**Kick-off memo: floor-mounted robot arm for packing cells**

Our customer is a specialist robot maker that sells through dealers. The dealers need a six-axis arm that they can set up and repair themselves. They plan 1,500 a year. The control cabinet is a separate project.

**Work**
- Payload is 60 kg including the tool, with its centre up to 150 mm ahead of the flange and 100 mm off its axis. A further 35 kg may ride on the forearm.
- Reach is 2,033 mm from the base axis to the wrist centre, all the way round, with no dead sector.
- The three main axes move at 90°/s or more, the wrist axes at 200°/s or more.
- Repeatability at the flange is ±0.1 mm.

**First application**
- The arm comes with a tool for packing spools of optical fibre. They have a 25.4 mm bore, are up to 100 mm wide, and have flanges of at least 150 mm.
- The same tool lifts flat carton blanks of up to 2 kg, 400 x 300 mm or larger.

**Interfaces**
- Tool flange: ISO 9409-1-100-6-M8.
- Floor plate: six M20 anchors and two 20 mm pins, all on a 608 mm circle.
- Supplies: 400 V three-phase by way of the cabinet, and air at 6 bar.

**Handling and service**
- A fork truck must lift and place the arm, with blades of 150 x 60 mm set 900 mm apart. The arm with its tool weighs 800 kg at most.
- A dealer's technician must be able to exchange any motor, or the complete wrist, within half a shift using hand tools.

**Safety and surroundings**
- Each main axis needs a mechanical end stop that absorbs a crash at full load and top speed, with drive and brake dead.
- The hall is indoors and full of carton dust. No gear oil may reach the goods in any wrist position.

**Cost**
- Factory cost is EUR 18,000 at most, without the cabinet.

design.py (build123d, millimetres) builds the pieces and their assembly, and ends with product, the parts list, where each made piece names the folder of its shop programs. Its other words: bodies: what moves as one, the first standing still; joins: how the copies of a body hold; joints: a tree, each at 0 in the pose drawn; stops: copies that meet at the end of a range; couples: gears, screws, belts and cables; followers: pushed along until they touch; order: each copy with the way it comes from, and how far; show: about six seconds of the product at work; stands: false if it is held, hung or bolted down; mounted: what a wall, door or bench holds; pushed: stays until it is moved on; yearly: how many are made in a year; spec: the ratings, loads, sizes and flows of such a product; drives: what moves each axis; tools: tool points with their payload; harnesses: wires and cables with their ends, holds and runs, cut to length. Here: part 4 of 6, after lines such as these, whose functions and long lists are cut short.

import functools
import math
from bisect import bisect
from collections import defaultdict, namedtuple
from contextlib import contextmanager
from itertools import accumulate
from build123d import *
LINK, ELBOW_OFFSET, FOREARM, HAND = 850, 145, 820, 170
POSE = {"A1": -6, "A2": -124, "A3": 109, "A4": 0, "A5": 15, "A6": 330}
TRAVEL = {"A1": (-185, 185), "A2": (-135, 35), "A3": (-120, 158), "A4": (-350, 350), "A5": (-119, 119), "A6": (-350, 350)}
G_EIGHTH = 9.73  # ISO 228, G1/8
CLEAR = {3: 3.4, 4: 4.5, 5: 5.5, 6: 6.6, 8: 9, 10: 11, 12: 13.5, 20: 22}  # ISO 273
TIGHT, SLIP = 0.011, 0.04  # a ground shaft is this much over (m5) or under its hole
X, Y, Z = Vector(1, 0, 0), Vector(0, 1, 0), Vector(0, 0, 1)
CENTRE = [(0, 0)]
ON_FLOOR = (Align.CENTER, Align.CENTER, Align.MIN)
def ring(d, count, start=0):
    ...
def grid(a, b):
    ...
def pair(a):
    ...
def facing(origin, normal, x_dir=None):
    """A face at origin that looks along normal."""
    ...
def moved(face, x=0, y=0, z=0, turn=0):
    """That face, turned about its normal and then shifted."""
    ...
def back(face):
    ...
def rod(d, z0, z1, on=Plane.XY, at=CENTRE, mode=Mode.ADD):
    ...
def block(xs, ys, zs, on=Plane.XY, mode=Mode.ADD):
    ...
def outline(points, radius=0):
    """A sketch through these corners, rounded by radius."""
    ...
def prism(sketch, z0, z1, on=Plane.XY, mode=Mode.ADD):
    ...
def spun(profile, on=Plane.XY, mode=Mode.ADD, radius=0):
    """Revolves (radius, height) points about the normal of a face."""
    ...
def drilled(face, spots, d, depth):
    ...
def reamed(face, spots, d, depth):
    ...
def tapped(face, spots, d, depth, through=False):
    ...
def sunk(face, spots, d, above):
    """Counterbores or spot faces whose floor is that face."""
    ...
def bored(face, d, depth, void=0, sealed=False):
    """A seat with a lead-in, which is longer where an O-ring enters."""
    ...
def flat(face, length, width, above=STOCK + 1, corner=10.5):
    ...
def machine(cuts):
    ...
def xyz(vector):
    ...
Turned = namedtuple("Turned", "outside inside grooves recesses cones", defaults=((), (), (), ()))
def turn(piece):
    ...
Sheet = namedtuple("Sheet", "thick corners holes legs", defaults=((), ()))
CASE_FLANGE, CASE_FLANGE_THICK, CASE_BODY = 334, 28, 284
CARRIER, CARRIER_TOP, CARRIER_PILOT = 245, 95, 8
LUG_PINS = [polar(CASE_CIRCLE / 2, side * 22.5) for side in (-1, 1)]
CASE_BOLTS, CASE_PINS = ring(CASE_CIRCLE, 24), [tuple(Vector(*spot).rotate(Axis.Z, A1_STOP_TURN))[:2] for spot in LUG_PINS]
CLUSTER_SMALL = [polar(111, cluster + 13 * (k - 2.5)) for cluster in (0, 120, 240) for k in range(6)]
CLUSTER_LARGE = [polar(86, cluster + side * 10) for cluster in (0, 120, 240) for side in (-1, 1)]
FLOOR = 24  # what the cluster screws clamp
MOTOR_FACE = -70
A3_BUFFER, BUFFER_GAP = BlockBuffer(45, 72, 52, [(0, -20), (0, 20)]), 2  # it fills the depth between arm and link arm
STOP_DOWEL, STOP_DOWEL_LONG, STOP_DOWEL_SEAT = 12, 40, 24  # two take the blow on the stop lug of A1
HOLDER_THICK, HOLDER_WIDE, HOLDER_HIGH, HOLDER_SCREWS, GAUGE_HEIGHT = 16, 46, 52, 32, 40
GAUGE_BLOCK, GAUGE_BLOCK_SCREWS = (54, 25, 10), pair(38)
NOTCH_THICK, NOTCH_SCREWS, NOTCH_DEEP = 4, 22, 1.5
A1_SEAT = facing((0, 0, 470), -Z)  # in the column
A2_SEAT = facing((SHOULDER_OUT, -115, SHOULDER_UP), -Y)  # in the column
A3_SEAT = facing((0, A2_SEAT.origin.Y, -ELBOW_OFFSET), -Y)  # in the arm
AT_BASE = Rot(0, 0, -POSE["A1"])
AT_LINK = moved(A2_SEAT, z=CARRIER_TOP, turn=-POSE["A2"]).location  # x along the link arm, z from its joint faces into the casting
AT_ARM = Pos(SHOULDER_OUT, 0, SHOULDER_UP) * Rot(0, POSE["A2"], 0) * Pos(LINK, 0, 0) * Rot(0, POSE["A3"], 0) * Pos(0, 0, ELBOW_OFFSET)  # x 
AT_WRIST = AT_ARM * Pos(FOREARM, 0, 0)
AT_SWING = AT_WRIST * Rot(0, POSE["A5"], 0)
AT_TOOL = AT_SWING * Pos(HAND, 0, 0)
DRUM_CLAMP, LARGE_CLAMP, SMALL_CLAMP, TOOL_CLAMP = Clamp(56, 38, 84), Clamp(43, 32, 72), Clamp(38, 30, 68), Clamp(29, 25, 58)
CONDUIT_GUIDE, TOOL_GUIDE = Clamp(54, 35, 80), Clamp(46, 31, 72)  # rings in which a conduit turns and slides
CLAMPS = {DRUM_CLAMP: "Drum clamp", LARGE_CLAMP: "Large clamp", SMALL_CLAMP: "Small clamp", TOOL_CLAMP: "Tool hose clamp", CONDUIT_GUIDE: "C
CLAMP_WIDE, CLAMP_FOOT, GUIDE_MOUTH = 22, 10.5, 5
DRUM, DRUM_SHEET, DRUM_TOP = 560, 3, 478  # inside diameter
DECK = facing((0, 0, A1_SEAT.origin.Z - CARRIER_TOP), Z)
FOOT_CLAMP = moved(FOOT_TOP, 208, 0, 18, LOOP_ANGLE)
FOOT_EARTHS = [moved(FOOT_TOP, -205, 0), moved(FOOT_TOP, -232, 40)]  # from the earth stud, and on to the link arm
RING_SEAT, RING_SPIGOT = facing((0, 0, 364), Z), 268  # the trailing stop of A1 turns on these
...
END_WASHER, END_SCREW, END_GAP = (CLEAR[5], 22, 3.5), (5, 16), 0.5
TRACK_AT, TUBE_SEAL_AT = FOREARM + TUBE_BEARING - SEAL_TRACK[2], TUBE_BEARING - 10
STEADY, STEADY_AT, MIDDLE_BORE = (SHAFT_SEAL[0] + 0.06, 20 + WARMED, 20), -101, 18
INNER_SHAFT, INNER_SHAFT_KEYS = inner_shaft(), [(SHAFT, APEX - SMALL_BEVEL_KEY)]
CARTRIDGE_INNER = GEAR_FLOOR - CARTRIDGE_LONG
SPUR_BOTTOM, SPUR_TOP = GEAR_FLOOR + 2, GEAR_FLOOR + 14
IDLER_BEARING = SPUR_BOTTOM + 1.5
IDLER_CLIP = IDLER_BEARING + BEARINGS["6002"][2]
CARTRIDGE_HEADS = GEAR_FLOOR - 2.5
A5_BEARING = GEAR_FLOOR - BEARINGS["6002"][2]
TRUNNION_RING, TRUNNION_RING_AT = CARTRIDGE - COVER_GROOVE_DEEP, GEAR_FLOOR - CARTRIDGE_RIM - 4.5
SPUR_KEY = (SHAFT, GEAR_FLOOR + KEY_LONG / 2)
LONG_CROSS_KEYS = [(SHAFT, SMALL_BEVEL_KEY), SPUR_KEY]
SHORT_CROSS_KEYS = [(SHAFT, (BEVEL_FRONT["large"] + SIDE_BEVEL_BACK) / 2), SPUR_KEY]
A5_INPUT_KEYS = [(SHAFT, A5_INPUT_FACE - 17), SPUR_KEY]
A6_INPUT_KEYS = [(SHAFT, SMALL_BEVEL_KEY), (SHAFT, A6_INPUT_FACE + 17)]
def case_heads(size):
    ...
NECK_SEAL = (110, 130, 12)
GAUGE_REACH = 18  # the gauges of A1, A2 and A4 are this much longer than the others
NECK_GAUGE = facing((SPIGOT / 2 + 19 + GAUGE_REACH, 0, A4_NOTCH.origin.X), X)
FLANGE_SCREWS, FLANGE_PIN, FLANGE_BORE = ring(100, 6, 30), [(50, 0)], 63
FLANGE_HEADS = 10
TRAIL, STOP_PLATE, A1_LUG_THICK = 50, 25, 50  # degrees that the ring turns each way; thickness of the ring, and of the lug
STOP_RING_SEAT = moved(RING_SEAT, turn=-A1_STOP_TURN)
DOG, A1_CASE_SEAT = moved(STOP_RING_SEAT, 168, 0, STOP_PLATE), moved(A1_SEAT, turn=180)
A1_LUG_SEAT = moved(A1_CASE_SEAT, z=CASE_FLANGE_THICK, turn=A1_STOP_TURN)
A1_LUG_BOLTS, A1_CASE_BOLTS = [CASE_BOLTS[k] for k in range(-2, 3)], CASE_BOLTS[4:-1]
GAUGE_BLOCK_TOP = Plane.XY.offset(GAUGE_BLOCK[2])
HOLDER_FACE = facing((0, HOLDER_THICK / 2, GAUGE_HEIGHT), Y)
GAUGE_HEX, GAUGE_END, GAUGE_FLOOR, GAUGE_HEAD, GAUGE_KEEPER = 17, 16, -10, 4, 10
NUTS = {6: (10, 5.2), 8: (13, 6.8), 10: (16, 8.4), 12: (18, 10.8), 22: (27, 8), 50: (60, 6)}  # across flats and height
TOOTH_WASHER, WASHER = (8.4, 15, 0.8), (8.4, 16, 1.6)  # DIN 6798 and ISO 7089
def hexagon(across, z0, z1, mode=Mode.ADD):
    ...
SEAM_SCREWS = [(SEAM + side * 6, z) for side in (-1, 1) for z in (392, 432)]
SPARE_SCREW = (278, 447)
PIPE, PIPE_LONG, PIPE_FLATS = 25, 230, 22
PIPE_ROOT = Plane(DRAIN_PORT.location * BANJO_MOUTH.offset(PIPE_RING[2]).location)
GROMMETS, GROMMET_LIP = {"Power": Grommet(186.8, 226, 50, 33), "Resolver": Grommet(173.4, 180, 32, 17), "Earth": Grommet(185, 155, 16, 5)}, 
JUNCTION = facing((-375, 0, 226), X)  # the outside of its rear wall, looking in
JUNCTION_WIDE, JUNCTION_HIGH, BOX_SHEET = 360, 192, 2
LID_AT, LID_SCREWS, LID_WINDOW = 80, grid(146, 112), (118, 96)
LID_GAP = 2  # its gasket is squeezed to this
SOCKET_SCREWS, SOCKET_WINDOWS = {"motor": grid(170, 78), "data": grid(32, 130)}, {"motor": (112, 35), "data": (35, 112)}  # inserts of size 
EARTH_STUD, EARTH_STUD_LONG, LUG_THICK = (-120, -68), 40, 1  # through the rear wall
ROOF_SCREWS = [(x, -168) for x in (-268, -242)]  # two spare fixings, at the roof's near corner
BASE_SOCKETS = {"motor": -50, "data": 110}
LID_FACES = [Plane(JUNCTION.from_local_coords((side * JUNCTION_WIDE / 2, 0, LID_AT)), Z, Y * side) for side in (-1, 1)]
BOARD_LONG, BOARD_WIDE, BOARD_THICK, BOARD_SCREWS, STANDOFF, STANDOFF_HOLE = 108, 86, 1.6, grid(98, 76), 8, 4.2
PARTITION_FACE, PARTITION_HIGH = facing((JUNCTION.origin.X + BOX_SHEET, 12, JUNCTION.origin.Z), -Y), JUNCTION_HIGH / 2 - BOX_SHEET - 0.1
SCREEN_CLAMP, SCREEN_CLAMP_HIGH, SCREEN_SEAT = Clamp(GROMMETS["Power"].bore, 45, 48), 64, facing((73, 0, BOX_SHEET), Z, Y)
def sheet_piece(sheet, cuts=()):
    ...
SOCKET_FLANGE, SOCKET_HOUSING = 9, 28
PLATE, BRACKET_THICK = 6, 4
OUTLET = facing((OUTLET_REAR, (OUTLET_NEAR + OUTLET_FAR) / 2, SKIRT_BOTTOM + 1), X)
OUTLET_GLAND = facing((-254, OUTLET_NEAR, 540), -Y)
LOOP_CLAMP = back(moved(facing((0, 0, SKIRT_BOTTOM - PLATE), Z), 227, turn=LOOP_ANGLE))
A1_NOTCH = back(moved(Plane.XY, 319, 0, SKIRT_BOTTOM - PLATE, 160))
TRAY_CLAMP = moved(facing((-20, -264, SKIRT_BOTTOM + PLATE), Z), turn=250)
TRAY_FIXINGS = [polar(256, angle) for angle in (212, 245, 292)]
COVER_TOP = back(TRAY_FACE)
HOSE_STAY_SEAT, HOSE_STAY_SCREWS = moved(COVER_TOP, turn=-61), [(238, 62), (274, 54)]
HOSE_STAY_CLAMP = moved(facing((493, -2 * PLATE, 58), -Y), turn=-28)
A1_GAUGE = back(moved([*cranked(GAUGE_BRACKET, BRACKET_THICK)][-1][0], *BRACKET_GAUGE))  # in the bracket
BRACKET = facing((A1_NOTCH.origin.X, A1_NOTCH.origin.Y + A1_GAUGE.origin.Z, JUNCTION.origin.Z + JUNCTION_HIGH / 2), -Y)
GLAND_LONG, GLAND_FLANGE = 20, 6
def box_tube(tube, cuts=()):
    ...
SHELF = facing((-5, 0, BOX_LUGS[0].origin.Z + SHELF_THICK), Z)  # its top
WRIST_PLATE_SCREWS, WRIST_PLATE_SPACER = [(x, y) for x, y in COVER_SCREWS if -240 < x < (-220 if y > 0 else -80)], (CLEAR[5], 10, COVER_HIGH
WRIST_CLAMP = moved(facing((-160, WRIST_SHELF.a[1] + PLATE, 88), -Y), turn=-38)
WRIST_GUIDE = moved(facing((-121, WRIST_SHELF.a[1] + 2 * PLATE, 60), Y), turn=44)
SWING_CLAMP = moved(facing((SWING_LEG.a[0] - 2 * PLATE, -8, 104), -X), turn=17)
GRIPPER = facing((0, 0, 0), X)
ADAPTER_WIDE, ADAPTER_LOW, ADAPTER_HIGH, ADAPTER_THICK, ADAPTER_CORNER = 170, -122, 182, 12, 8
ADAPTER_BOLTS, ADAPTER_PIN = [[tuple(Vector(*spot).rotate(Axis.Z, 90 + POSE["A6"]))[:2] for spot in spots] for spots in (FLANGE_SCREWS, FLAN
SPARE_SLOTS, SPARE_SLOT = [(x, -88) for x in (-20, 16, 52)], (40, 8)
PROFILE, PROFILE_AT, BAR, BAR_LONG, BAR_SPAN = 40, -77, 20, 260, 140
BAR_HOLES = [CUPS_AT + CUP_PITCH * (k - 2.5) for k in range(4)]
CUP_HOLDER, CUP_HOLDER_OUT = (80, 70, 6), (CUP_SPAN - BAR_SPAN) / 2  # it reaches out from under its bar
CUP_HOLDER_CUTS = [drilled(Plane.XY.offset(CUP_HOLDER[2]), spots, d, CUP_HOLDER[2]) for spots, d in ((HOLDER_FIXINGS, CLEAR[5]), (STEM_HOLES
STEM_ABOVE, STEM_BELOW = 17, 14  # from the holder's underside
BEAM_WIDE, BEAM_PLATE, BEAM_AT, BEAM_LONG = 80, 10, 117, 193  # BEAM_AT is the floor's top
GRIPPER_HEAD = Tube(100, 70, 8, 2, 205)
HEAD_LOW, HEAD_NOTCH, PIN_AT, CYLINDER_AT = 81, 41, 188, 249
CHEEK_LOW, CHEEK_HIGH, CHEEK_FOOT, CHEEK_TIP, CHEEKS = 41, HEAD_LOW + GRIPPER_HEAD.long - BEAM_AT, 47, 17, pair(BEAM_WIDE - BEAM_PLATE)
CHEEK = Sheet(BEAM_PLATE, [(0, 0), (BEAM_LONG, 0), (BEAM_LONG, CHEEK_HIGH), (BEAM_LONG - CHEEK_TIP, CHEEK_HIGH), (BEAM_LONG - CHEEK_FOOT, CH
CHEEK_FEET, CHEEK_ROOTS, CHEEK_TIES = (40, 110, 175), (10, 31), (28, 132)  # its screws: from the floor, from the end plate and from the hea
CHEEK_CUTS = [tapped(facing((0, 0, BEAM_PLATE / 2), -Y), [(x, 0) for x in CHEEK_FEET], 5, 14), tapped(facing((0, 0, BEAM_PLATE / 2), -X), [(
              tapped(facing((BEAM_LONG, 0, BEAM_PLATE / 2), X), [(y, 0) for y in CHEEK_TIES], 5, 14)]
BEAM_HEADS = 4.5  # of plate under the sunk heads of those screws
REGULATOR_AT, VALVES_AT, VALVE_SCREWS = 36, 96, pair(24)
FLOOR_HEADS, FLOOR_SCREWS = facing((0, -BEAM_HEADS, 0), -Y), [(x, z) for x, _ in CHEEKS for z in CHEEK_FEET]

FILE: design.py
BEAM_CUTS = [sunk(FLOOR_HEADS, FLOOR_SCREWS, 9, BEAM_PLATE - BEAM_HEADS), drilled(FLOOR_HEADS, FLOOR_SCREWS, CLEAR[5], BEAM_HEADS),
             drilled(facing((0, -BEAM_PLATE, 0), -Y), [(x, z) for x, _ in VALVE_SCREWS for z in (REGULATOR_AT, VALVES_AT)], CLEAR[4], BEAM_PLATE)]
FLOOR_WIDE = BEAM_WIDE + 4
END_PLATE_WIDE, END_PLATE_LOW, END_PLATE_HIGH = 140, -25, 65  # from the floor's top
END_PLATE_SCREWS, END_PLATE_TIES = [(x, y) for x, _ in pair(120) for y in (-14, 54)], [(x, y) for x, _ in CHEEKS for y in CHEEK_ROOTS]
END_PLATE_HEADS = facing((0, 0, -BEAM_HEADS), -Z, -X)
END_PLATE_CUTS = [sunk(END_PLATE_HEADS, END_PLATE_TIES, 9, BEAM_PLATE - BEAM_HEADS), drilled(END_PLATE_HEADS, END_PLATE_TIES, CLEAR[5], BEAM_HEADS),
                  drilled(END_PLATE_HEADS.offset(BEAM_PLATE - BEAM_HEADS), END_PLATE_SCREWS, CLEAR[8], BEAM_PLATE)]
FACE_THICK, FACE_CORNER, FACE_HEADS, FACE_SCREWS = 12, 20, 5.5, [(x, y) for x, _ in pair(56) for y in (100, 272)]
FACE_PLATE_CUTS = [sunk(Plane.XY.offset(FACE_HEADS), FACE_SCREWS, 11, FACE_THICK - FACE_HEADS), drilled(Plane.XY.offset(FACE_HEADS), FACE_SCREWS, CLEAR[6], FACE_HEADS),
                   drilled(Plane.XY.offset(FACE_THICK), [(0, PIN_AT), (0, CYLINDER_AT)], 12.2, FACE_THICK)]
TAB_SCREWS = [(74, 32), (74, 62)]
HOSE_TAB = Sheet(PLATE, [(62, 20), (172, 20), (172, 46), (90, 74), (62, 74)], [(*spot, CLEAR[6]) for spot in TAB_SCREWS])  # holds the end of the coiled hose
GRIPPER_CLAMP = moved(facing((130, 45, 0), -Z, -X), turn=17)  # half way between the lie of the loose coil and of the tight one
HOSE_TAB_CUTS = [tapped(GRIPPER_CLAMP, pair(TOOL_CLAMP.screws), 6, PLATE, True)]
ADAPTER_FRONT = Plane.XY.offset(ADAPTER_THICK)
ADAPTER_PLATE_CUTS = [bored(ADAPTER_FRONT, FLANGE_BORE, ADAPTER_THICK + 0.5), reamed(ADAPTER_FRONT, ADAPTER_PIN, 8, ADAPTER_THICK + 0.5),
                      drilled(ADAPTER_FRONT, ADAPTER_BOLTS + [(u, PROFILE_AT) for u, _ in pair(BAR_SPAN)], CLEAR[8], ADAPTER_THICK), tapped(ADAPTER_FRONT, TAB_SCREWS, 6, ADAPTER_THICK, True),
                      tapped(moved(ADAPTER_FRONT, 0, BEAM_AT), [*END_PLATE_SCREWS, (0, END_PLATE_SCREWS[1][1])], 8, ADAPTER_THICK, True)]
CENTRING_RING = Turned([(FLANGE_BORE - SLIP, -6, 0), (FLANGE_BORE + 0.09, 0, 10)], [(50, -6, 10)])
PROFILE_CUTS = [drilled(facing((PROFILE / 2, 0, 0), X, Z), pair(BAR_SPAN), CLEAR[8], PROFILE)]
PROFILE_BORES = [(CENTRE, 6.8), (grid(30, 30), 6)]
BAR_CUTS = [tapped(facing((0, BAR / 2, 0), Y, Z), [(z, 0) for z in BAR_HOLES], 5, BAR, True), tapped(back(Plane.XY), CENTRE, 8, 21)]
HEAD_REAR, HEAD_FRONT = facing((0, GRIPPER_HEAD.high / 2, -HEAD_LOW), Y, -X), facing((0, -GRIPPER_HEAD.high / 2, -HEAD_LOW), -Y)
HEAD_TIES = [(x, BEAM_AT + y) for x, _ in CHEEKS for y in CHEEK_TIES]
HEAD_CUTS = [*[drilled(HEAD_REAR, spots, d, GRIPPER_HEAD.wall) for spots, d in ((HEAD_TIES, CLEAR[5]), ([(0, CYLINDER_AT)], 22.5))],
             *[drilled(HEAD_FRONT, spots, d, GRIPPER_HEAD.wall) for spots, d in ((HEAD_TIES, 9), ([(0, CYLINDER_AT)], 32), ([(0, PIN_AT)], 12.2))],
             tapped(HEAD_FRONT, FACE_SCREWS, 6, GRIPPER_HEAD.wall, True)]
HEAD_NOTCHES = [flat(facing((side * (GRIPPER_HEAD.wide / 2 - GRIPPER_HEAD.wall - 1), 0, HEAD_NOTCH / 2 - 5), X * side), GRIPPER_HEAD.high - 2 * GRIPPER_HEAD.wall, HEAD_NOTCH + 10, GRIPPER_HEAD.wall + 1, 3.5)
                for side in (-1, 1)]
# The spool pin is a split mandrel for a bore of 25.4. Its four fingers give 0.2 each as the spool passes their bead, with about 100 N; the rod pushes the spool off again.
PIN, PIN_BEAD, PIN_BEAD_AT, PIN_LONG, PIN_SHANK, PIN_SLIT, PIN_ROOT, STROKE = 25, 25.8, 112, 160, 34, 4, 8, 125
SPOOL_PIN = Turned([(12, -PIN_SHANK, 0), (PIN, 0, PIN_BEAD_AT), (PIN_BEAD, PIN_BEAD_AT, PIN_LONG)], (), [(9.5, -18, -15)], cones=[(PIN_BEAD, PIN_BEAD_AT, round((PIN_BEAD - PIN) / 2, 1), 3), (PIN_BEAD, PIN_LONG, 6, 38)])


def make_adapter_plate():
    with BuildPart() as plate:
        block((-ADAPTER_WIDE / 2, ADAPTER_WIDE / 2), (ADAPTER_LOW, ADAPTER_HIGH), (0, ADAPTER_THICK))
        fillet(plate.edges().filter_by(Axis.Z).group_by(Axis.Y)[-1], ADAPTER_CORNER)
        with BuildSketch():
            with Locations(*SPARE_SLOTS):
                SlotOverall(*SPARE_SLOT, rotation=90)
        extrude(amount=ADAPTER_THICK, mode=Mode.SUBTRACT)
        machine(ADAPTER_PLATE_CUTS)
    return plate.part


def make_hose_tab():
    return sheet_piece(HOSE_TAB, HOSE_TAB_CUTS)


def make_centring_ring():
    return turned_piece(CENTRING_RING)


def profile_corners():
    """A 40 x 40 extrusion with four slots 8."""
    h = PROFILE / 2
    side = [(h, -h), (h, -4), (h - 4, -4), (h - 4, -10), (h - 7, -10), (h - 12, -5), (h - 12, 5), (h - 7, 10), (h - 4, 10), (h - 4, 4), (h, 4)]
    return [(x * c - y * s, x * s + y * c) for c, s in ((1, 0), (0, 1), (-1, 0), (0, -1)) for x, y in side]


def make_cross_profile():
    with BuildPart() as profile:
        with BuildSketch():
            add(outline(profile_corners()))
            for spots, d in PROFILE_BORES:
                with Locations(*spots):
                    Circle(d / 2, mode=Mode.SUBTRACT)
        extrude(amount=ADAPTER_WIDE / 2, both=True)
        machine(PROFILE_CUTS)
    return profile.part


def make_cup_bar():
    with BuildPart() as bar:
        Box(BAR, BAR, BAR_LONG, align=ON_FLOOR)
        machine(BAR_CUTS)
    return bar.part


def make_cup_holder():
    with BuildPart() as holder:
        Box(*CUP_HOLDER, align=ON_FLOOR)
        machine(CUP_HOLDER_CUTS)
    return holder.part


def make_gripper_beam():
    with BuildPart() as beam:
        block((-FLOOR_WIDE / 2, FLOOR_WIDE / 2), (-BEAM_PLATE, 0), (0, BEAM_LONG))
        machine(BEAM_CUTS)
    return beam.part


def make_end_plate():
    with BuildPart() as plate:
        block((-END_PLATE_WIDE / 2, END_PLATE_WIDE / 2), (END_PLATE_LOW, END_PLATE_HIGH), (-BEAM_PLATE, 0))
        machine(END_PLATE_CUTS)
    return plate.part


def make_gripper_head():
    return box_tube(GRIPPER_HEAD, HEAD_NOTCHES + HEAD_CUTS)


def make_head_cheek():
    return sheet_piece(CHEEK, CHEEK_CUTS)


def make_face_plate():
    with BuildPart() as plate:
        block((-GRIPPER_HEAD.wide / 2, GRIPPER_HEAD.wide / 2), (HEAD_LOW, HEAD_LOW + GRIPPER_HEAD.long), (0, FACE_THICK))
        fillet(plate.edges().filter_by(Axis.Z).group_by(Axis.Y)[0], FACE_CORNER)
        machine(FACE_PLATE_CUTS)
    return plate.part


def make_spool_pin():
    with BuildPart() as pin:
        turn(SPOOL_PIN)
        for angle in (0, 90):
            block((-PIN_BEAD, PIN_BEAD), (-PIN_SLIT / 2, PIN_SLIT / 2), (PIN_ROOT, PIN_LONG), moved(Plane.XY, turn=angle), Mode.SUBTRACT)
            rod(PIN_SLIT, -PIN_BEAD, PIN_BEAD, facing((0, 0, PIN_ROOT), X.rotate(Axis.Z, angle), Z), mode=Mode.SUBTRACT)
    return pin.part


def make_suction_cup():
    with BuildPart() as cup:
        spun([(1.2, -6), (2.5, -6), (2.5, 0), (6, 0), (6, 7), (9, 11), (20, 19), (13, 23), (18, 29), (16.5, 29), (11, 23), (17.5, 19), (7, 12.5), (1.2, 12.5)])
    return cup.part


def make_cup_stem():
    """M10 outside, and M5 in both ends."""
    with BuildPart() as stem:
        turn(Turned([(9, -STEM_BELOW, 0), (10, 0, STEM_ABOVE)]))
        hexagon(14, -4, 0)
        rod(3, -STEM_BELOW, STEM_ABOVE, mode=Mode.SUBTRACT)
        for z in (-STEM_BELOW, STEM_ABOVE - PORT_DEEP):
            rod(5, z, z + PORT_DEEP, mode=Mode.SUBTRACT)
    return stem.part


ELBOW_HIGH, ELBOW_MOUTH, PORT_DEEP = 15, 13, 7
UNION_HIGH, UNION_EYE, UNION_MOUTH = 6, 11, 17
UNION_PORTS = [facing(Vector(0, UNION_EYE, UNION_HIGH) + way * UNION_MOUTH, way) for way in (Y, -X, X)]


def make_air_elbow(stud, across):
    """Push-in elbow for a hose of 6, toward +x."""
    with BuildPart() as elbow:
        rod(stud, -5, 0)
        hexagon(across, 0, 5)
        rod(8, 5, ELBOW_HIGH)
        rod(11, -6, ELBOW_MOUTH, facing((0, 0, ELBOW_HIGH), X))
        rod(min(stud - 2.6, 3.8), -5, ELBOW_HIGH, mode=Mode.SUBTRACT)
        rod(4, -2, ELBOW_MOUTH, facing((0, 0, ELBOW_HIGH), X), mode=Mode.SUBTRACT)
    return elbow.part


def make_flow_control(tee=False):
    """Banjo with a needle, its lock nut and its knob; a hose of 6 leaves toward +x, and on the tee toward -x as well."""
    with BuildPart() as banjo:
        spun([(0, -5), (2.5, -5), (2.5, 0), (4, 0), (4, 5), (6, 5), (6, 22), (1.5, 22), (1.5, 29), (3.5, 29), (3.5, 33), (0, 33)])
        hexagon(9, 0, 4)
        hexagon(6, 22, 24)
        for way in (X, -X)[:1 + tee]:
            rod(10, 0, ELBOW_MOUTH, facing((0, 0, ELBOW_HIGH), way))
        rod(2.4, -5, ELBOW_HIGH, mode=Mode.SUBTRACT)
        rod(4, -ELBOW_MOUTH if tee else -2, ELBOW_MOUTH, facing((0, 0, ELBOW_HIGH), X), mode=Mode.SUBTRACT)
    return banjo.part


def make_union_tee():
    """Push-in tee for three hoses of 6; its eye stands on the origin."""
    with BuildPart() as tee:
        block((-6, 6), (0, UNION_EYE + 6), (0, 2 * UNION_HIGH))
        rod(12, 0, 2 * UNION_HIGH)
        for face in UNION_PORTS:
            rod(11, -UNION_MOUTH, 0, face)
        for face in UNION_PORTS:
            rod(4, -UNION_MOUTH, 0, face, mode=Mode.SUBTRACT)
        rod(CLEAR[5], 0, 2 * UNION_HIGH, mode=Mode.SUBTRACT)
    return tee.part


# The regulator and the valve terminal stand on y = 0. The terminal's three stations take in air and signals, switch the vacuum, and drive the cylinder.
MANIFOLD_WIDE, MANIFOLD_HIGH, VALVE_WIDE, VALVE_HIGH, VALVE_PORT_AT, STATIONS = 36, 47, 68, 77, 65, (-20, 0, 20)
VALVE_PORTS = {name: facing((side * VALVE_WIDE / 2, VALVE_PORT_AT, STATIONS[k]), X * side, way)
               for name, side, k, way in (("air", -1, 0, Y), ("vacuum", -1, 1, -Y.rotate(Axis.X, 25)), ("pull", -1, 2, Y.rotate(Axis.X, 15)), ("push", 1, 2, Y))}
VALVE_PLUG, EXHAUST = facing((VALVE_WIDE / 2, VALVE_PORT_AT, STATIONS[0]), X), facing((-7, MANIFOLD_HIGH, 56), Y)
SWITCH_PLUGS = [facing((VALVE_WIDE / 2, VALVE_PORT_AT + y, STATIONS[1]), X) for y in (-10, 4)]
REGULATOR_HIGH, UNIT_THREADS = 68, [tapped(facing((0, 0, 0), -Y), VALVE_SCREWS, 4, 8)]
REGULATOR_OUT, REGULATOR_IN = [facing((side * MANIFOLD_WIDE / 2, 55, 0), X * side, Y) for side in (-1, 1)]


def make_valve_block():
    with BuildPart() as valves:
        block((-MANIFOLD_WIDE / 2, MANIFOLD_WIDE / 2), (0, MANIFOLD_HIGH), (-32, 68))  # the ejector is in its front end
        for z in STATIONS:
            block((-VALVE_WIDE / 2, VALVE_WIDE / 2), (MANIFOLD_HIGH, VALVE_HIGH), (z - 9, z + 9))
        top = facing((0, VALVE_HIGH, 0), Y)
        prism(outline(grid(62, 62), 3), 0, 11, top)  # cover of the coils
        rod(5, 11, 14, top, [(-24, z) for z in STATIONS[1:]])  # manual overrides
        for face, d in ((EXHAUST, G_EIGHTH), *[(face, 5) for face in VALVE_PORTS.values()]):
            rod(d, -PORT_DEEP, 0, face, mode=Mode.SUBTRACT)
        machine(UNIT_THREADS)
    return valves.part


def make_regulator():
    top = facing((0, REGULATOR_HIGH, 0), Y)
    with BuildPart() as regulator:
        prism(outline(grid(MANIFOLD_WIDE, 30), 5), -REGULATOR_HIGH, 0, top)
        prism(outline(ring(32, 6)), 0, 7, top)
        spun([(0, 7), (9, 7), (9, 12), (12, 12), (11, 32), (0, 32)], top)
        rod(4, 14, 32, top, ring(25, 8), Mode.SUBTRACT)  # flutes of the knob
        rod(5, -PORT_DEEP, 0, REGULATOR_OUT, mode=Mode.SUBTRACT)
        machine(UNIT_THREADS)
    return regulator.part


def make_silencer():
    with BuildPart() as silencer:
        turn(Turned([(G_EIGHTH, -6, 0), (18, 0, 38)], cones=[(18, 38, 2, 3)]))
        hexagon(19, 0, 6)
    return silencer.part


CYLINDER_LONG, CYLINDER_NOSE, PISTON = STROKE + 69.5, 22, -STROKE - 45  # the piston's rear face, drawn back
CYLINDER_PORTS = [facing((0, 14.2, z), Y) for z in (-14, -CYLINDER_LONG + 18)]  # G1/8, as ISO 6432 has on this bore, on spot faces
SWITCH_LEAD = facing((17, 0, 11), Z)
SWITCHES = [facing((0, 0, z), way, -X.rotate(Axis.Z, 20)) for z, way in ((PISTON + 18, Z), (PISTON + STROKE + 4, -Z))]  # over the piston at its two ends


def make_cylinder_switch():
    """On a clip for the barrel."""
    with BuildPart() as switch:
        rod(30, -4, 4)
        block((13, 20), (-4, 4), (-SWITCH_LEAD.origin.Z, SWITCH_LEAD.origin.Z))
        block((-16, -4.5), (-16, 16), (-4, 4), mode=Mode.SUBTRACT)
        rod(28, -12, 12, mode=Mode.SUBTRACT)
    return switch.part


def make_cylinder_barrel():
    """Bore 25; the shoulder of its nose on z = 0."""
    with BuildPart() as barrel:
        spun([(0, -CYLINDER_LONG - CYLINDER_NOSE), (11, -CYLINDER_LONG - CYLINDER_NOSE), (11, -CYLINDER_LONG), (16, -CYLINDER_LONG), (16, 30 - CYLINDER_LONG), (14, 30 - CYLINDER_LONG),
              (14, -28), (16, -28), (16, 0), (11, 0), (11, CYLINDER_NOSE), (5.03, CYLINDER_NOSE), (5.03, PISTON + 20 + STROKE), (12.53, PISTON + 20 + STROKE), (12.53, PISTON), (0, PISTON)])
        for face in CYLINDER_PORTS:
            spun([(0, 3), (8, 3), (8, 0), (G_EIGHTH / 2, 0), (G_EIGHTH / 2, -7), (0, -7)], face, Mode.SUBTRACT)
        rod(3, CYLINDER_PORTS[1].origin.Z, CYLINDER_PORTS[0].origin.Z, at=[(0, 7.5)], mode=Mode.SUBTRACT)  # from each port to its end of the bore
        rod(8, -12, 12, facing((0, 0, -CYLINDER_LONG - 12), X), mode=Mode.SUBTRACT)
    return barrel.part


def make_cylinder_rod():
    return turned_piece(Turned([(25, PISTON, PISTON + 20), (10, PISTON + 20, GRIPPER_HEAD.high + FACE_THICK)]))


# ---------------------------------------------------------------- putting it together
PLACES, BODIES, JOINS, JOINTS, STOPS, COUPLES, ORDER = defaultdict(list), defaultdict(list, base=[]), [], [], [], [], []
BENCHES = [ORDER]


def within(frame, face):
    """A face of a piece, where it lies when the piece stands at frame."""
    return Plane((frame.location if isinstance(frame, Plane) else frame) * face.location)


def place(name, body, *faces):
    first = len(PLACES[name]) + 1
    PLACES[name] += [face.location for face in faces]
    names = [f"{name}-{first + k}" for k in range(len(faces))]
    BODIES[body] += names
    return names


def step(names, way):
    """way: a move or a list of moves from the place outward, or a word for what is fitted in place."""
    if isinstance(way, Vector):
        how = {"from": xyz(way.normalized()), "travel": round(way.length)}
    else:
        how = {"in_place": way} if isinstance(way, str) else {"path": [xyz(move) for move in way]}
    BENCHES[-1].append({"put": names, **(how if BENCHES[-1] else {})})
    return names


@contextmanager
def bench(name, way):
    """What is fitted within is built aside, and then goes in as one."""
    BENCHES.append([])
    yield
    ORDER.append({"group": name, "steps": BENCHES.pop()})
    step([f"@{name}"], way)


def fit(name, body, face, way=60, spots=CENTRE, **joins):
    """Puts copies on a face; a number for way is a move along its normal."""
    names = step(place(name, body, *[moved(face, *spot) for spot in spots]), face.z_dir * way if isinstance(way, int) else way)
    JOINS.extend([copy, other, kind] for copy in names for kind, others in joins.items() for other in ([others] if isinstance(others, str) else others))
    return names[0]


# All screws and nuts go in with locking compound, which also seals the threads that run through.
def screws(size, body, face, spots, way=None):
    fit(f"Screw {size}", body, face, way or int(size.split("x")[1]) + 25, spots)


def bearing(size, face, way, inner, outer, **press):
    """inner, outer: the bodies of its rings; press: on= the shaft or into= the housing that is there already."""
    rings = step(place(f"Bearing {size} inner ring", inner, face) + place(f"Bearing {size} outer ring", outer, face), face.z_dir * way)
    JOINS.extend([rings[word == "into"], other, "press"] for word, other in press.items())
    return rings


def key(body, shaft, seat, onward=None):
    fit("Key", body, within(shaft, key_face(*seat)), [shaft.x_dir * 4, onward] if onward else 20)


def clamp(size, body, face, screw="M6x20", way=120):
    name = fit(CLAMPS[size], body, face, way)
    screws(screw, body, face.offset(CLAMP_FOOT), pair(size.screws))
    return {"by": name, "at": xyz(face.offset(size.height).origin), "along": xyz(face.y_dir)}


def gland(name, body, face, wall=0, opening=None):
    copy = fit(name, body, face, 30)
    if wall:
        fit("Gland nut", body, back(face).offset(wall), [face.z_dir * -40, opening])
    return {"by": copy, "at": xyz(face.offset(6).origin), "along": xyz(face.z_dir)}


def hinge(name, on, face, moves=None, **travel):
    if name in TRAVEL:
        travel = {"range": [end - POSE[name] for end in TRAVEL[name]]}
    JOINTS.append({"name": name, "type": "hinge", "on": on, "moves": moves or name, "at": xyz(face.origin), "axis": [round(v, 9) for v in face.z_dir], **travel})


def couple(follows, drive, ratio, *between, **words):
    COUPLES.append({"follows": follows, "drive": drive, **({"ratio": ratio} if ratio else {}), "between": list(between), **words})


def gauge(body, face, reach=0):
    kind = "Long gauge" if reach else "Gauge"
    fit(f"{kind} cartridge", body, face, 50)
    fit("Gauge spring", body, face.offset(GAUGE_FLOOR - reach), 50 + reach)
    fit(f"{kind} pin", body, face, 50 + reach)
    fit("Gauge keeper", body, face, 30)
    fit("Gauge cap", body, face, 30)


def gauge_holder(body, face):
    with bench(f"gauge on the {body}", face.z_dir * 160):
        fit("Gauge holder", body, face)
        gauge(body, within(face, HOLDER_FACE))
    screws("M6x60", body, face.offset(HOLDER_HIGH), pair(HOLDER_SCREWS))


def notch_plate(body, face):
    fit("Notch plate", body, face, 30)
    fit("Countersunk screw", body, face.offset(NOTCH_THICK), 35, pair(NOTCH_SCREWS))


MOTORS, SOCKETS, HOLDS = {}, {}, {}
# where the mouths of each motor's sockets look, in the motor's frame
MOUTHS = {"A1": Z, "A2": Z, "A3": -Y, "A4": Y, "A5": None, "A6": -Y}


def servomotor(axis, body, rotor_body, face, shaft):
    motor = (MAIN_MOTORS | WRIST_MOTORS)[axis]
    kind = MOTOR_NAMES[motor]
    MOTORS[axis] = place(kind, body, face) + place(f"{kind} rotor", rotor_body, Plane(face.origin, shaft.x_dir, face.z_dir))
    sockets, SOCKETS[axis] = [], []
    for size, y, z in MOTOR_SOCKETS[motor]:
        seat = within(face, facing((motor.side / 2 - (z > -0.8 * motor.length - motor.longer), y, z), X, MOUTHS[axis]))
        sockets += place(f"{kind} {'power' if size == M40 else 'angled' if MOUTHS[axis] else 'straight'} socket", body, seat)
        mouth = facing((size.mouth, 0, size.high), X) if MOUTHS[axis] else Plane.XY.offset(size.mouth)
        SOCKETS[axis].append((sockets[-1], within(seat, mouth), size.thread))
    step(MOTORS[axis] + sockets, face.z_dir * -100)

def gear_unit(axis, housing, other, seat, output, bolts=CASE_BOLTS):
    """Bolts a main reducer, which has its own output seal, into its housing, with its motor adapter."""
    carrier, (pinion, wheel) = Plane(seat.origin, output.x_dir, seat.z_dir), INPUT_TEETH[MAIN_RATIO[axis]]
    wider = WIDER[MAIN_RATIO[axis]]
    kind, rear = "Shoulder reducer" if wider else "Reducer", seat.offset(-wider)
    with bench(f"{axis} gear unit", seat.z_dir * 160):
        unit = place(f"{kind} case", housing, seat) + place(f"{kind} carrier", other, carrier)
        for k, angle in enumerate(CRANK_ANGLES, 1):
            crank = moved(moved(carrier, CRANK_RADIUS, turn=angle), turn=180 + (180 + angle * pinion) / wheel)
            unit += place(f"Reducer crank {wheel}", f"{axis} crank {k}", crank)
            CRANKS[axis].append((unit[-1], crank, unit[0]))
        step(unit, seat.z_dir)
        fit("O-ring", other, seat.offset(CARRIER_O_RING), "opened")  # stretched over its rim; sealant on the carrier's face closes the screw holes
        with bench(f"{axis} adapter", seat.z_dir * -40):
            adapter = fit("Motor adapter", housing, rear)
            fit("O-ring", housing, rear.offset(ADAPTER_O_RING), "opened")
            fit("Pinion seal", housing, back(rear.offset(SEAL_FLOOR)), 40, press=adapter)
            fit("Drain plug", housing, within(rear, ADAPTER_FACE), 30, OIL_PORTS)
        screws("M6x20", housing, back(rear.offset(ADAPTER_RIM)), ADAPTER_SCREWS, 60)
    screws("M10x45", housing, seat.offset(CASE_FLANGE_THICK), bolts, 130)
    return carrier


def main_drive(axis, housing, other, seat, carrier, turn):
    """Its motor: the pinion turns the three cranks, and these walk the carrier round the case's pins."""
    rotor, face, (teeth, wheel) = f"{axis} rotor", moved(seat, z=MOTOR_FACE - WIDER[MAIN_RATIO[axis]], turn=turn), INPUT_TEETH[MAIN_RATIO[axis]]
    with bench(f"{axis} motor", seat.z_dir * -620):
        servomotor(axis, housing, rotor, face, carrier)
        pinion = fit(f"Pinion {teeth}", rotor, carrier, 70, press=MOTORS[axis][1])
    screws("M10x30", housing, back(face).offset(MAIN_MOTOR.flange), ring(MAIN_MOTOR.circle, 4, 45), 460)
    hinge(rotor, other, seat)
    for k, (crank, at, case) in enumerate(CRANKS[axis], 1):
        hinge(f"{axis} crank {k}", other, at)
        couple(f"{axis} crank {k}", axis, RING_PINS * CASE_TURNS[axis], crank, case, unit=True)
    couple(rotor, f"{axis} crank 1", -wheel / teeth, pinion, CRANKS[axis][0][0])


CRANKS, CASE_TURNS = defaultdict(list), {"A1": -1, "A2": 1, "A3": -1}  # of the case on the carrier, about the seat's normal
BASE, LINK_ARM, ARM, WRIST, SWING = (Plane(at) for at in (AT_BASE, AT_LINK, AT_ARM, AT_WRIST, AT_SWING))
ARM_AXIS, TOOL = within(ARM, facing((0, 0, 0), X, Z)), within(AT_TOOL, GRIPPER)
BOARD = back(within(BASE, LID_FACES[1])).offset(STANDOFF - BOX_SHEET - LID_GAP)
BASE_PLUGS = {kind: moved(back(moved(within(BASE, JUNCTION), y)), turn=180) for kind, y in BASE_SOCKETS.items()}
BOX = within(ARM, SHELF)
BEAM, TAB = moved(TOOL, 0, BEAM_AT, ADAPTER_THICK + BEAM_PLATE), TOOL.offset(ADAPTER_THICK)
REGULATOR, VALVES, PUSHER = BEAM.offset(REGULATOR_AT), BEAM.offset(VALVES_AT), moved(BEAM, 0, CYLINDER_AT - BEAM_AT, BEAM_LONG)
EARTH_WALL = moved(within(BASE, JUNCTION), *EARTH_STUD, BOX_SHEET / 2)
EARTH_LUG_AT = BOX_SHEET / 2 + TOOTH_WASHER[2] + NUTS[8][1]
CUP_SEATS, AIR_PORTS, EARTH_LUGS = {}, {}, {}


def earth_stud(inward):
    """Two nuts clamp it in the wall. A further nut takes the bonding wires' lugs inside, and one the site's earth conductor outside."""
    outward = back(EARTH_WALL)
    with bench("earth stud", outward.z_dir * 40):
        fit("Earth stud", "base", EARTH_WALL.offset(EARTH_STUD_LONG / 2))
        for z in (EARTH_LUG_AT - NUTS[8][1], EARTH_LUG_AT):
            fit("Nut M8", "base", outward.offset(z), 30)
        fit("Tooth lock washer", "base", outward.offset(BOX_SHEET / 2), -30)
    fit("Tooth lock washer", "base", EARTH_WALL.offset(BOX_SHEET / 2), inward)
    for z in (EARTH_LUG_AT - NUTS[8][1], EARTH_LUG_AT + 2 * LUG_THICK):
        fit("Nut M8", "base", EARTH_WALL.offset(z), inward)


def ring_lug(copy, face, way):
    return {"on": copy, "by": "ring M8", "at": xyz(face.origin), "out": xyz(way), "row": xyz(face.z_dir)}


def earth_screw(name, body, face, wire, way=120):
    """Its serrated washer bites through the paint."""
    fit("Tooth lock washer", body, face, way)
    EARTH_LUGS[name] = ring_lug(fit("Screw M8x16", body, face.offset(TOOTH_WASHER[2] + LUG_THICK), way), face.offset(TOOTH_WASHER[2]), wire)


def build_base():
    fit("Base frame", "base", BASE)
    HOLDS["foot"] = clamp(DRUM_CLAMP, "base", within(BASE, FOOT_CLAMP), way=360)
    for name, face in zip(("frame", "frame out"), FOOT_EARTHS):
        earth_screw(name, "base", within(BASE, face), -BASE.y_dir, 360)
    buffers = [fit("Base buffer", "base", within(BASE, face), 20) for face in A1_BUFFERS]
    for face in A1_BUFFERS:
        screws("M6x20", "base", within(BASE, face).offset(BUFFER_FOOT), A1_BUFFER.screws, 100)
    fit("Drain elbow", "base", within(BASE, DRAIN_PORT), 30)
    with bench("trailing stop", Z * 120):
        stop = fit("Stop ring", "trailing stop", within(BASE, STOP_RING_SEAT))
        fit("Stop dog", "trailing stop", within(BASE, DOG), weld=stop)
        shoe = fit("Stop shoe", "trailing stop", back(within(BASE, STOP_RING_SEAT)), weld=stop)
    hinge("trailing stop", "base", RING_SEAT, range=[-TRAIL, TRAIL])
    STOPS.extend({"joint": "trailing stop", "at": side * TRAIL, "between": [shoe, buffer]} for side, buffer in zip(ANVILS, buffers))
    junction, roof = within(BASE, JUNCTION), BASE.offset(BRACKET.origin.Z)
    with bench("drum", Z * 420):
        with bench("drum weldment", Z):
            drum = fit("Drum", "base", BASE)
            with bench("junction box", junction.z_dir * -100):
                box = fit("Junction box", "base", junction, weld=drum)
                for face in LID_FACES:
                    fit("Clinch nut M6", "base", back(within(BASE, face)).offset(BOX_SHEET), 30, LID_SCREWS, press=box)
                for kind, face in BASE_PLUGS.items():
                    fit("Clinch nut M4", "base", back(face).offset(BOX_SHEET), 30, SOCKET_SCREWS[kind], press=box)
                fit("Clinch nut M6", "base", back(roof).offset(BOX_SHEET), [Z * -15, junction.x_dir * 60, junction.z_dir * 80], [(x, -y) for x, y in ROOF_SCREWS], press=box)
                wall = within(BASE, PARTITION_FACE)
                with bench("partition", junction.z_dir * 100):
                    partition = fit("Partition", "base", wall, weld=box)
                    fit("Clinch nut M6", "base", back(within(wall, SCREEN_SEAT)).offset(BOX_SHEET), 30, pair(SCREEN_CLAMP.screws), press=partition)
            fit("Gauge bracket", "base", within(BASE, BRACKET), Z * 170, weld=box)
        fit("Seam strap", "base", BASE, Z * 120)
        for at in [*SEAM_SCREWS, SPARE_SCREW]:
            fit("Button screw", "base", within(BASE, on_drum(*at)), 30)
        fit("Nut M6", "base", back(within(BASE, on_drum(*SPARE_SCREW, DRUM - 0.06))), 30)
        fit("Button screw", "base", roof, 30, ROOF_SCREWS)
        earth_stud([junction.z_dir * 45, Z * 30, junction.x_dir * -120])  # through the near window
        seat = within(wall, SCREEN_SEAT)
        HOLDS["screens"] = {"by": fit("Screen clamp", "base", seat, 200), "at": xyz(seat.offset(SCREEN_CLAMP.height).origin), "along": xyz(seat.y_dir)}
        screws("M6x70", "base", seat.offset(SCREEN_CLAMP_HIGH), pair(SCREEN_CLAMP.screws), 200)
        for name, size in GROMMETS.items():
            face = within(BASE, on_drum(size.angle, size.z, DRUM + DRUM_SHEET))
            HOLDS[f"{name.lower()} grommet"] = {"by": fit(f"{name} grommet", "base", moved(BASE, z=size.z, turn=size.angle), face.z_dir * -30), "at": xyz(face.origin), "along": xyz(face.z_dir)}
        for kind, face in BASE_PLUGS.items():
            fit(f"{kind.capitalize()} socket", "base", face)
            screws("M4x16", "base", face.offset(SOCKET_FLANGE), SOCKET_SCREWS[kind])
    for at in DRUM_SCREWS:
        fit("Button screw", "base", within(BASE, on_drum(*at)), 80)
    root = within(BASE, PIPE_ROOT)
    with bench("drain pipe", root.z_dir * 260):
        fit("Drain pipe", "base", root)
        fit("Sealing ring", "base", back(root), 30)
    fit("Drain plug", "base", root.offset(PIPE_LONG), 30)
    face = within(within(BASE, BRACKET), A1_GAUGE)
    gauge("base", face, GAUGE_REACH)
    fit("Nut M12", "base", back(face).offset(BRACKET_THICK))


def build_column():
    hinge("A1", "base", Plane.XY, "column")
    with bench("column", Z * 200):
        fit("Column", "column", Plane.XY)
        carrier = gear_unit("A1", "column", "base", A1_CASE_SEAT, within(BASE, DECK), A1_CASE_BOLTS)
        fit("Base cover", "column", Plane.XY, -140)
        screws("M6x12", "column", TRAY_FACE.offset(PLATE), TRAY_SCREWS, 130)
        fit("Stop lug", "column", A1_LUG_SEAT, 100)
        screws("M10x70", "column", A1_LUG_SEAT.offset(STOP_PLATE), A1_LUG_BOLTS, 130)
        fit("Stop dowel", "column", A1_LUG_SEAT.offset(-STOP_DOWEL_SEAT), 100, LUG_PINS, press="Reducer case-1")
        HOLDS["loop"] = clamp(DRUM_CLAMP, "column", LOOP_CLAMP, "M6x16")
        notch_plate("column", A1_NOTCH)
    cluster_screws("base", carrier, 400)
    main_drive("A1", "column", "base", A1_SEAT, carrier, 180)
    fit("Cable tray", "column", Plane.XY, Y * -200)
    fit("Long button screw", "column", COVER_TOP.offset(PLATE), 40, TRAY_FIXINGS)
    HOLDS["tray"] = clamp(LARGE_CLAMP, "column", TRAY_CLAMP, "M6x16", [Z * 20, TRAY_CLAMP.y_dir * 350])
    fit("Hose stay", "column", HOSE_STAY_SEAT, HOSE_STAY_SEAT.x_dir * 120)
    screws("M6x12", "column", HOSE_STAY_SEAT.offset(PLATE), HOSE_STAY_SCREWS, 40)
    HOLDS["stay"] = clamp(SMALL_CLAMP, "column", within(HOSE_STAY_SEAT, HOSE_STAY_CLAMP), "M6x16")
    with bench("outlet box", X * -160):
        fit("Outlet box", "column", OUTLET)
        HOLDS["outlet"] = gland("Large gland", "column", OUTLET_GLAND, BOX_SHEET, X * 140)
    screws("M8x16", "column", LEDGE.offset(BOX_SHEET), LEDGE_SCREWS)
    fit("Conduit stub", "column", STUB_FACE, 30)
    fit("Notch pin", "column", NOTCH_PIN_SEAT, 40, press="Column-1")


def cluster_screws(body, carrier, way):
    screws("M10x40", body, carrier.offset(CARRIER_TOP + FLOOR), CLUSTER_SMALL, way)
    screws("M12x40", body, carrier.offset(CARRIER_TOP + FLOOR), CLUSTER_LARGE, way)


def build_link_arm():
    hinge("A2", "column", back(A2_SEAT), "link arm")
    carrier = gear_unit("A2", "column", "link arm", A2_SEAT, within(LINK_ARM, LINK_FACES[0]))
    with bench("link arm", Y * -240):
        fit("Link arm", "link arm", LINK_ARM)
        for face in A2_BUFFERS:
            fit("Lug buffer", "link arm", within(LINK_ARM, face), 20)
            screws("M6x20", "link arm", within(LINK_ARM, face).offset(BUFFER_FOOT), LUG_BUFFER.screws, 120)
        notch_plate("link arm", within(LINK_ARM, A3_NOTCH))
        seat = within(LINK_ARM, A2_HOLDER)
        fit("Gauge block", "link arm", seat)
        gauge("link arm", within(seat, GAUGE_BLOCK_TOP), GAUGE_REACH)
        screws("M6x20", "link arm", within(seat, GAUGE_BLOCK_TOP), GAUGE_BLOCK_SCREWS)
    cluster_screws("link arm", carrier, 160)
    main_drive("A2", "column", "link arm", A2_SEAT, carrier, 270)


def build_arm():
    seat = within(ARM, A3_SEAT)
    hinge("A3", "link arm", back(seat), "arm")
    with bench("arm", Y * 240):
        arm = fit("Arm", "arm", ARM)
        carrier = gear_unit("A3", "arm", "link arm", seat, within(LINK_ARM, LINK_FACES[LINK]))
        for face in A3_BUFFERS:
            fit("Buffer", "arm", within(ARM, face), 20)
            screws("M6x20", "arm", within(ARM, face).offset(BUFFER_FOOT), A3_BUFFER.screws, 80)
        gauge_holder("arm", within(ARM, A3_HOLDER))
        fit("Belt plug", "arm", within(ARM, BELT_PORT), 20, press=arm)
        for name, face in zip(("arm in", "arm out"), GLAND_FACES):
            HOLDS[name] = gland("Flange gland", "arm", within(ARM, face))
            screws("M6x16", "arm", within(ARM, face).offset(GLAND_FLANGE), GLAND_SCREWS)
        for name, face in (("wing", WING_CLAMP), ("crest", CREST_CLAMP)):
            HOLDS[name] = clamp(SMALL_CLAMP, "arm", within(ARM, face))
    cluster_screws("link arm", carrier, 160)
    main_drive("A3", "arm", "link arm", seat, carrier, 90)
    earth_screw("link arm", "link arm", within(LINK_ARM, LINK_EARTH), -LINK_ARM.y_dir)
    for name, (size, face) in zip(("shoulder", "elbow"), RECESS_PADS.items()):
        HOLDS[name] = clamp(size, "link arm", within(LINK_ARM, face), way=(LINK_ARM.z_dir - LINK_ARM.x_dir * face.z_dir.X) * 100)
    for name, (size, face) in zip(("lower hose", "upper hose"), HOSE_PADS.items()):
        HOLDS[name] = clamp(size, "link arm", within(LINK_ARM, face))


def end_screw(body, face, way=40):
    fit("End washer", body, face, way)
    fit("End screw", body, face.offset(END_WASHER[2]), way)


def spur_gear(body, face):
    key(body, face, SPUR_KEY, face.z_dir * 40)
    gear = fit("Spur gear", body, face, 40)
    end_screw(body, face.offset(SPUR_TOP))
    return gear


def cross_shaft(body, side, x, long=True):
    """A bevel gear and a spur gear on a shaft, in a cartridge with two bearings. All pressing is done on the bench."""
    face = within(WRIST, wrist_side(side, x, 0))
    with bench(body, face.z_dir * 100):
        shaft = fit("Long cross shaft" if long else "Short cross shaft", body, face)
        fit("Bevel shim", body, face.offset(SMALL_BEVEL_BACK if long else SIDE_BEVEL_BACK), -30)
        key(body, face, (LONG_CROSS_KEYS if long else SHORT_CROSS_KEYS)[0])
        bevel = fit("Small bevel gear" if long else "Side bevel gear", body, face, -40, press=shaft)
        bearing("6002", face.offset(CARTRIDGE_INNER), 60, body, "wrist", on=shaft)
        fit("Bearing spacer", body, face)
        fit("Bearing cartridge" if x else "Trunnion", "wrist", face)
        bearing("6002", face.offset(GEAR_FLOOR - 9), 40, body, "wrist", on=shaft)
        if not x:
            fit("Trunnion seal", "wrist", face.offset(TRUNNION_RING_AT), "opened")
    screws("M4x10", "wrist", face.offset(CARTRIDGE_HEADS), CARTRIDGE_SCREWS)
    return bevel, spur_gear(body, face)


def idler(body, side):
    face = within(WRIST, wrist_side(side, -SPUR_SPAN, 0))
    fit("Idler pin", "wrist", face, 50, press="Wrist body-1")
    with bench(body, face.z_dir * 40):
        gear = fit("Idler gear", body, face)
        bearing("6002", face.offset(IDLER_BEARING), 30, "wrist", body, into=gear)
    fit("Circlip", "wrist", face.offset(IDLER_CLIP), "opened")
    return gear


def wrist_reducer(axis, face, shaft, bodies, way):
    frames = (face, face, Plane(face.origin, shaft.x_dir, face.z_dir))
    return step([place(f"{axis} reducer {part}", body, at)[0] for part, body, at in zip(("case", "output", "input"), bodies, frames)], face.z_dir * way)


def build_swing():
    """The swing housing with the A5 and A6 reducers and the flange; gives the A6 input's bevel gear and the A5 reducer."""
    output, side = within(SWING, A6_OUTPUT), within(SWING, A5_OUTPUT)
    axis = moved(within(SWING, facing((0, 0, 0), X, Z)), turn=-POSE["A5"])
    housing = fit("Swing housing", "swing", SWING)
    with bench("A6 input", axis.z_dir * 150):
        shaft = fit("A6 input shaft", "A6 input", axis)
        bearing("6002", within(SWING, NOSE_BEARING).offset(-9), -50, "A6 input", "swing", on=shaft)
    fit("Bevel spacer", "A6 input", axis, [axis.z_dir * -35, Y * 100])
    key("A6 input", axis, A6_INPUT_KEYS[0], Y * 100)
    bevel = fit("Small bevel gear", "A6 input", axis, [axis.z_dir * -20, Y * 100])
    end_screw("A6 input", back(axis.offset(BEVEL_FRONT["small"])), 130)
    fit("Access plug", "swing", within(SWING, BARREL_PORT), 30)
    fit("Case seal", "swing", output.offset(COVER_GROOVE_DEEP / 2 - REDUCER_LONG), 70)
    key("A6 input", axis, A6_INPUT_KEYS[1], axis.z_dir * 50)
    unit = wrist_reducer("A6", output, axis, ("swing", "flange", "A6 input"), 70)
    screws("M5x40", "swing", output.offset(case_heads(SMALL_REDUCER)), ring(SMALL_REDUCER.circle, 12, 15))
    with bench("tool flange", output.z_dir * 60):
        fit("Tool flange", "flange", moved(output, turn=POSE["A6"]))
        fit("Flange seal", "flange", output.offset(COVER_GROOVE_DEEP / 2), -20)
    screws("M6x20", "flange", output.offset(FLANGE_HEADS), ring(SMALL_REDUCER.bolts, 12, 15))
    gauge("swing", within(SWING, A6_GAUGE))
    for face in SWING_PORTS:
        fit("Drain plug", "swing", within(SWING, face), 30)
    hinge("A6", "swing", output, "flange")
    hinge("A6 input", "swing", axis)
    couple("A6 input", "A6", -SMALL_REDUCER.ratio, unit[2], unit[1], unit=True)
    fixed = within(WRIST, A5_OUTPUT)
    fit("Case seal", "swing", side.offset(COVER_GROOVE_DEEP / 2 - REDUCER_LONG), 70)
    unit = step(place("A5 reducer case", "swing", side) + place("A5 reducer output", "wrist", fixed) + place("A5 reducer input", "A5 input", fixed), Y * 70)
    screws("M6x40", "swing", side.offset(case_heads(LARGE_REDUCER)), ring(LARGE_REDUCER.circle, 12, 15))
    support = bearing("6816", within(SWING, wrist_side(-1, y=TRUNNION_INNER)), 40, "wrist", "swing", into=housing)[0]
    fit("Swing seal", "swing", within(SWING, wrist_side(-1, y=SWING_HALF - SWING_SEAL[2])), 30, press=housing)
    JOINS.append([support, "Trunnion-1", "glue"])  # a sliding fit, with removable retaining compound against creep
    return bevel, unit

def build_wrist():
    forward, along = ARM_AXIS.z_dir, within(WRIST, facing((0, 0, 0), X))
    apex, output, centre = within(WRIST, facing((BEVEL_APEX, 0, 0), -X, Z)), within(WRIST, A4_OUTPUT), within(WRIST, wrist_side(1, 0, 0))
    hinge("A4", "arm", ARM_AXIS, "wrist")
    hinge("A5", "wrist", centre, "swing")
    body = fit("Wrist body", "wrist", WRIST)
    fit("Seal sleeve", "wrist", along, -60, press=body)
    for face in A5_BUFFERS:
        fit("Wrist buffer", "wrist", within(WRIST, face), 30)
    with bench("A5 drive tube", forward * -150):
        tube = fit("Middle tube", "A5 shaft", ARM_AXIS)
        fit("Steady bush", "A5 shaft", ARM_AXIS.offset(STEADY_AT), -110, press=tube)
        fit("Seal track", "A5 shaft", ARM_AXIS.offset(TRACK_AT), 90, press=tube)
        bearing("6005", along.offset(TUBE_BEARING), 70, "A5 shaft", "wrist", on=tube)  # its outer ring lies between a shoulder and the sleeve
    with bench("bearing sleeve", forward * -760):
        sleeve = fit("Bearing sleeve", "wrist", along)
        fit("Tube seal", "wrist", back(along.offset(TUBE_SEAL_AT + TUBE_SEAL[2])), -30, press=sleeve)
    with bench("tube bevel", [forward * 46, Y * 140]):
        # The tube's rear end stands on the press table, and the ram comes through the crotch's port onto a ring on the gear's face. Retaining compound seals the seat.
        tube_bevel = fit("Tube bevel gear", "A5 shaft", apex, press=tube)
        fit("Shaft seal", "A5 shaft", apex.offset(SHAFT_SEAL_BACK - SHAFT_SEAL[2]), -30, press=tube_bevel)
        fit("Bevel shim", "A6 shaft", apex.offset(PILOT_BACK), -30)  # widens the inner shaft's shoulder
        bearing("6002", apex.offset(BEVEL_FRONT["large"]), -30, "A6 shaft", "A5 shaft", into=tube_bevel)
    fit("Inner shaft", "A6 shaft", ARM_AXIS, -820)
    fit("Bevel shim", "A6 shaft", apex.offset(SMALL_BEVEL_BACK), [forward * 23, Y * 130])
    key("A6 shaft", ARM_AXIS, INNER_SHAFT_KEYS[0], Y * 110)
    shaft_bevel = fit("Small bevel gear", "A6 shaft", apex, [forward * 23, Y * 130])
    end_screw("A6 shaft", back(apex.offset(BEVEL_FRONT["small"])), 300)
    fit("Access plug", "wrist", within(WRIST, CROTCH_PORT), 220)
    a5_bevel, a5_first = cross_shaft("A5 cross shaft", 1, BEVEL_APEX, False)
    a6_bevel, a6_first = cross_shaft("A6 cross shaft", -1, BEVEL_APEX)
    with bench("swing", forward * 200):  # with flange sealant between the cheek and the A5 reducer's output, round every screw and dowel
        nose_bevel, a5_unit = build_swing()
    with bench("A5 input", Y * 90):
        shaft = fit("A5 input shaft", "A5 input", centre)
        bearing("6002", centre.offset(A5_BEARING), 40, "A5 input", "wrist", on=shaft)
        fit("A5 centring flange", "wrist", centre)  # with sealant under its rim
        key("A5 input", centre, A5_INPUT_KEYS[0])
    centre_bevel, a6_last = cross_shaft("A6 centre shaft", -1, 0)
    screws("M6x20", "wrist", within(WRIST, A5_HEADS), ring(LARGE_REDUCER.bolts, 12))
    fit("Dowel 6x20", "wrist", within(WRIST, A5_HEADS).offset(-A5_PIN_LONG), 50, A5_PINS, press=a5_unit[1])
    a5_last = spur_gear("A5 input", centre)
    a5_idler, a6_idler = idler("A5 idler", 1), idler("A6 idler", -1)
    for side in (-1, 1):
        face = within(WRIST, wrist_side(side, y=WRIST_SIDE))
        with bench(f"{'near' if side < 0 else 'far'} wrist cover", face.z_dir * 60):
            fit("Wrist cover", "wrist", face)
            fit("Cover seal", "wrist", face, -20)
        screws("M5x20", "wrist", face.offset(COVER_SEAT), [spot for spot in COVER_SCREWS if side < 0 or spot not in WRIST_PLATE_SCREWS])
        fit("Oil plug", "wrist", moved(within(face, COVER_PLUG), turn=-60))
    fit("Plate spacer", "wrist", face.offset(COVER_SEAT), 30, WRIST_PLATE_SCREWS)
    plate = face.offset(COVER_SEAT + WRIST_PLATE_SPACER[2])
    fit("Wrist hose plate", "wrist", plate)
    screws("M5x35", "wrist", plate.offset(PLATE), WRIST_PLATE_SCREWS)
    clamp(TOOL_GUIDE, "wrist", within(plate, WRIST_GUIDE), "M6x16")
    HOLDS["wrist"] = clamp(TOOL_CLAMP, "wrist", within(plate, WRIST_CLAMP), "M6x16")
    seat = within(SWING, SWING_PAD)
    fit("Swing hose angle", "swing", seat)
    screws("M6x16", "swing", seat.offset(PLATE), SWING_PAD_SCREWS)
    HOLDS["swing"] = clamp(TOOL_CLAMP, "swing", within(seat, SWING_CLAMP), "M6x16")
    for face in BEVEL_PORTS:
        fit("Drain plug", "wrist", within(WRIST, face), 30)
    gauge("wrist", within(WRIST, A5_GAUGE))
    with bench("neck", forward * -760):
        neck = fit("Wrist neck", "arm", along)
        fit("Neck seal", "arm", along.offset(NECK_FRONT - NECK_SEAL[2]), press=neck)
        gauge("arm", within(along, NECK_GAUGE), GAUGE_REACH)
        a4_unit = wrist_reducer("A4", output, ARM_AXIS, ("arm", "wrist", "A4 shaft"), -70)
        screws("M6x50", "arm", back(output).offset(REDUCER_LONG), ring(LARGE_REDUCER.circle, 12, 15))
    screws("M6x50", "wrist", back(output).offset(REDUCER_LONG), ring(LARGE_REDUCER.bolts, 12))
    fit("Outer tube", "A4 shaft", ARM_AXIS, -700, press=a4_unit[2])

    for train in (("A5 input", "A5 idler", "A5 cross shaft"), ("A6 centre shaft", "A6 idler", "A6 cross shaft")):
        for k, name in enumerate(train):
            hinge(name, "wrist", moved(centre, -k * SPUR_SPAN))
    for name, on in (("A4 shaft", "arm"), ("A5 shaft", "wrist"), ("A6 shaft", "wrist")):
        hinge(name, on, ARM_AXIS)
    couple("A4 shaft", "A4", -LARGE_REDUCER.ratio, a4_unit[2], a4_unit[1], unit=True)
    couple("A5 input", "A5", LARGE_REDUCER.ratio + 1, a5_unit[2], a5_unit[0], unit=True)
    couple("A5 idler", "A5 input", -1, a5_idler, a5_last)
    couple("A5 cross shaft", "A5 idler", -1, a5_first, a5_idler)
    couple("A5 shaft", "A5 cross shaft", 1, tube_bevel, a5_bevel)
    couple("A6 centre shaft", "A6 input", 1, centre_bevel, nose_bevel, planet=True)  # a differential: the shaft turns by A5 as well
    couple("A6 idler", "A6 centre shaft", -1, a6_idler, a6_last)
    couple("A6 cross shaft", "A6 idler", -1, a6_first, a6_idler)
    couple("A6 shaft", "A6 cross shaft", -1, shaft_bevel, a6_bevel)
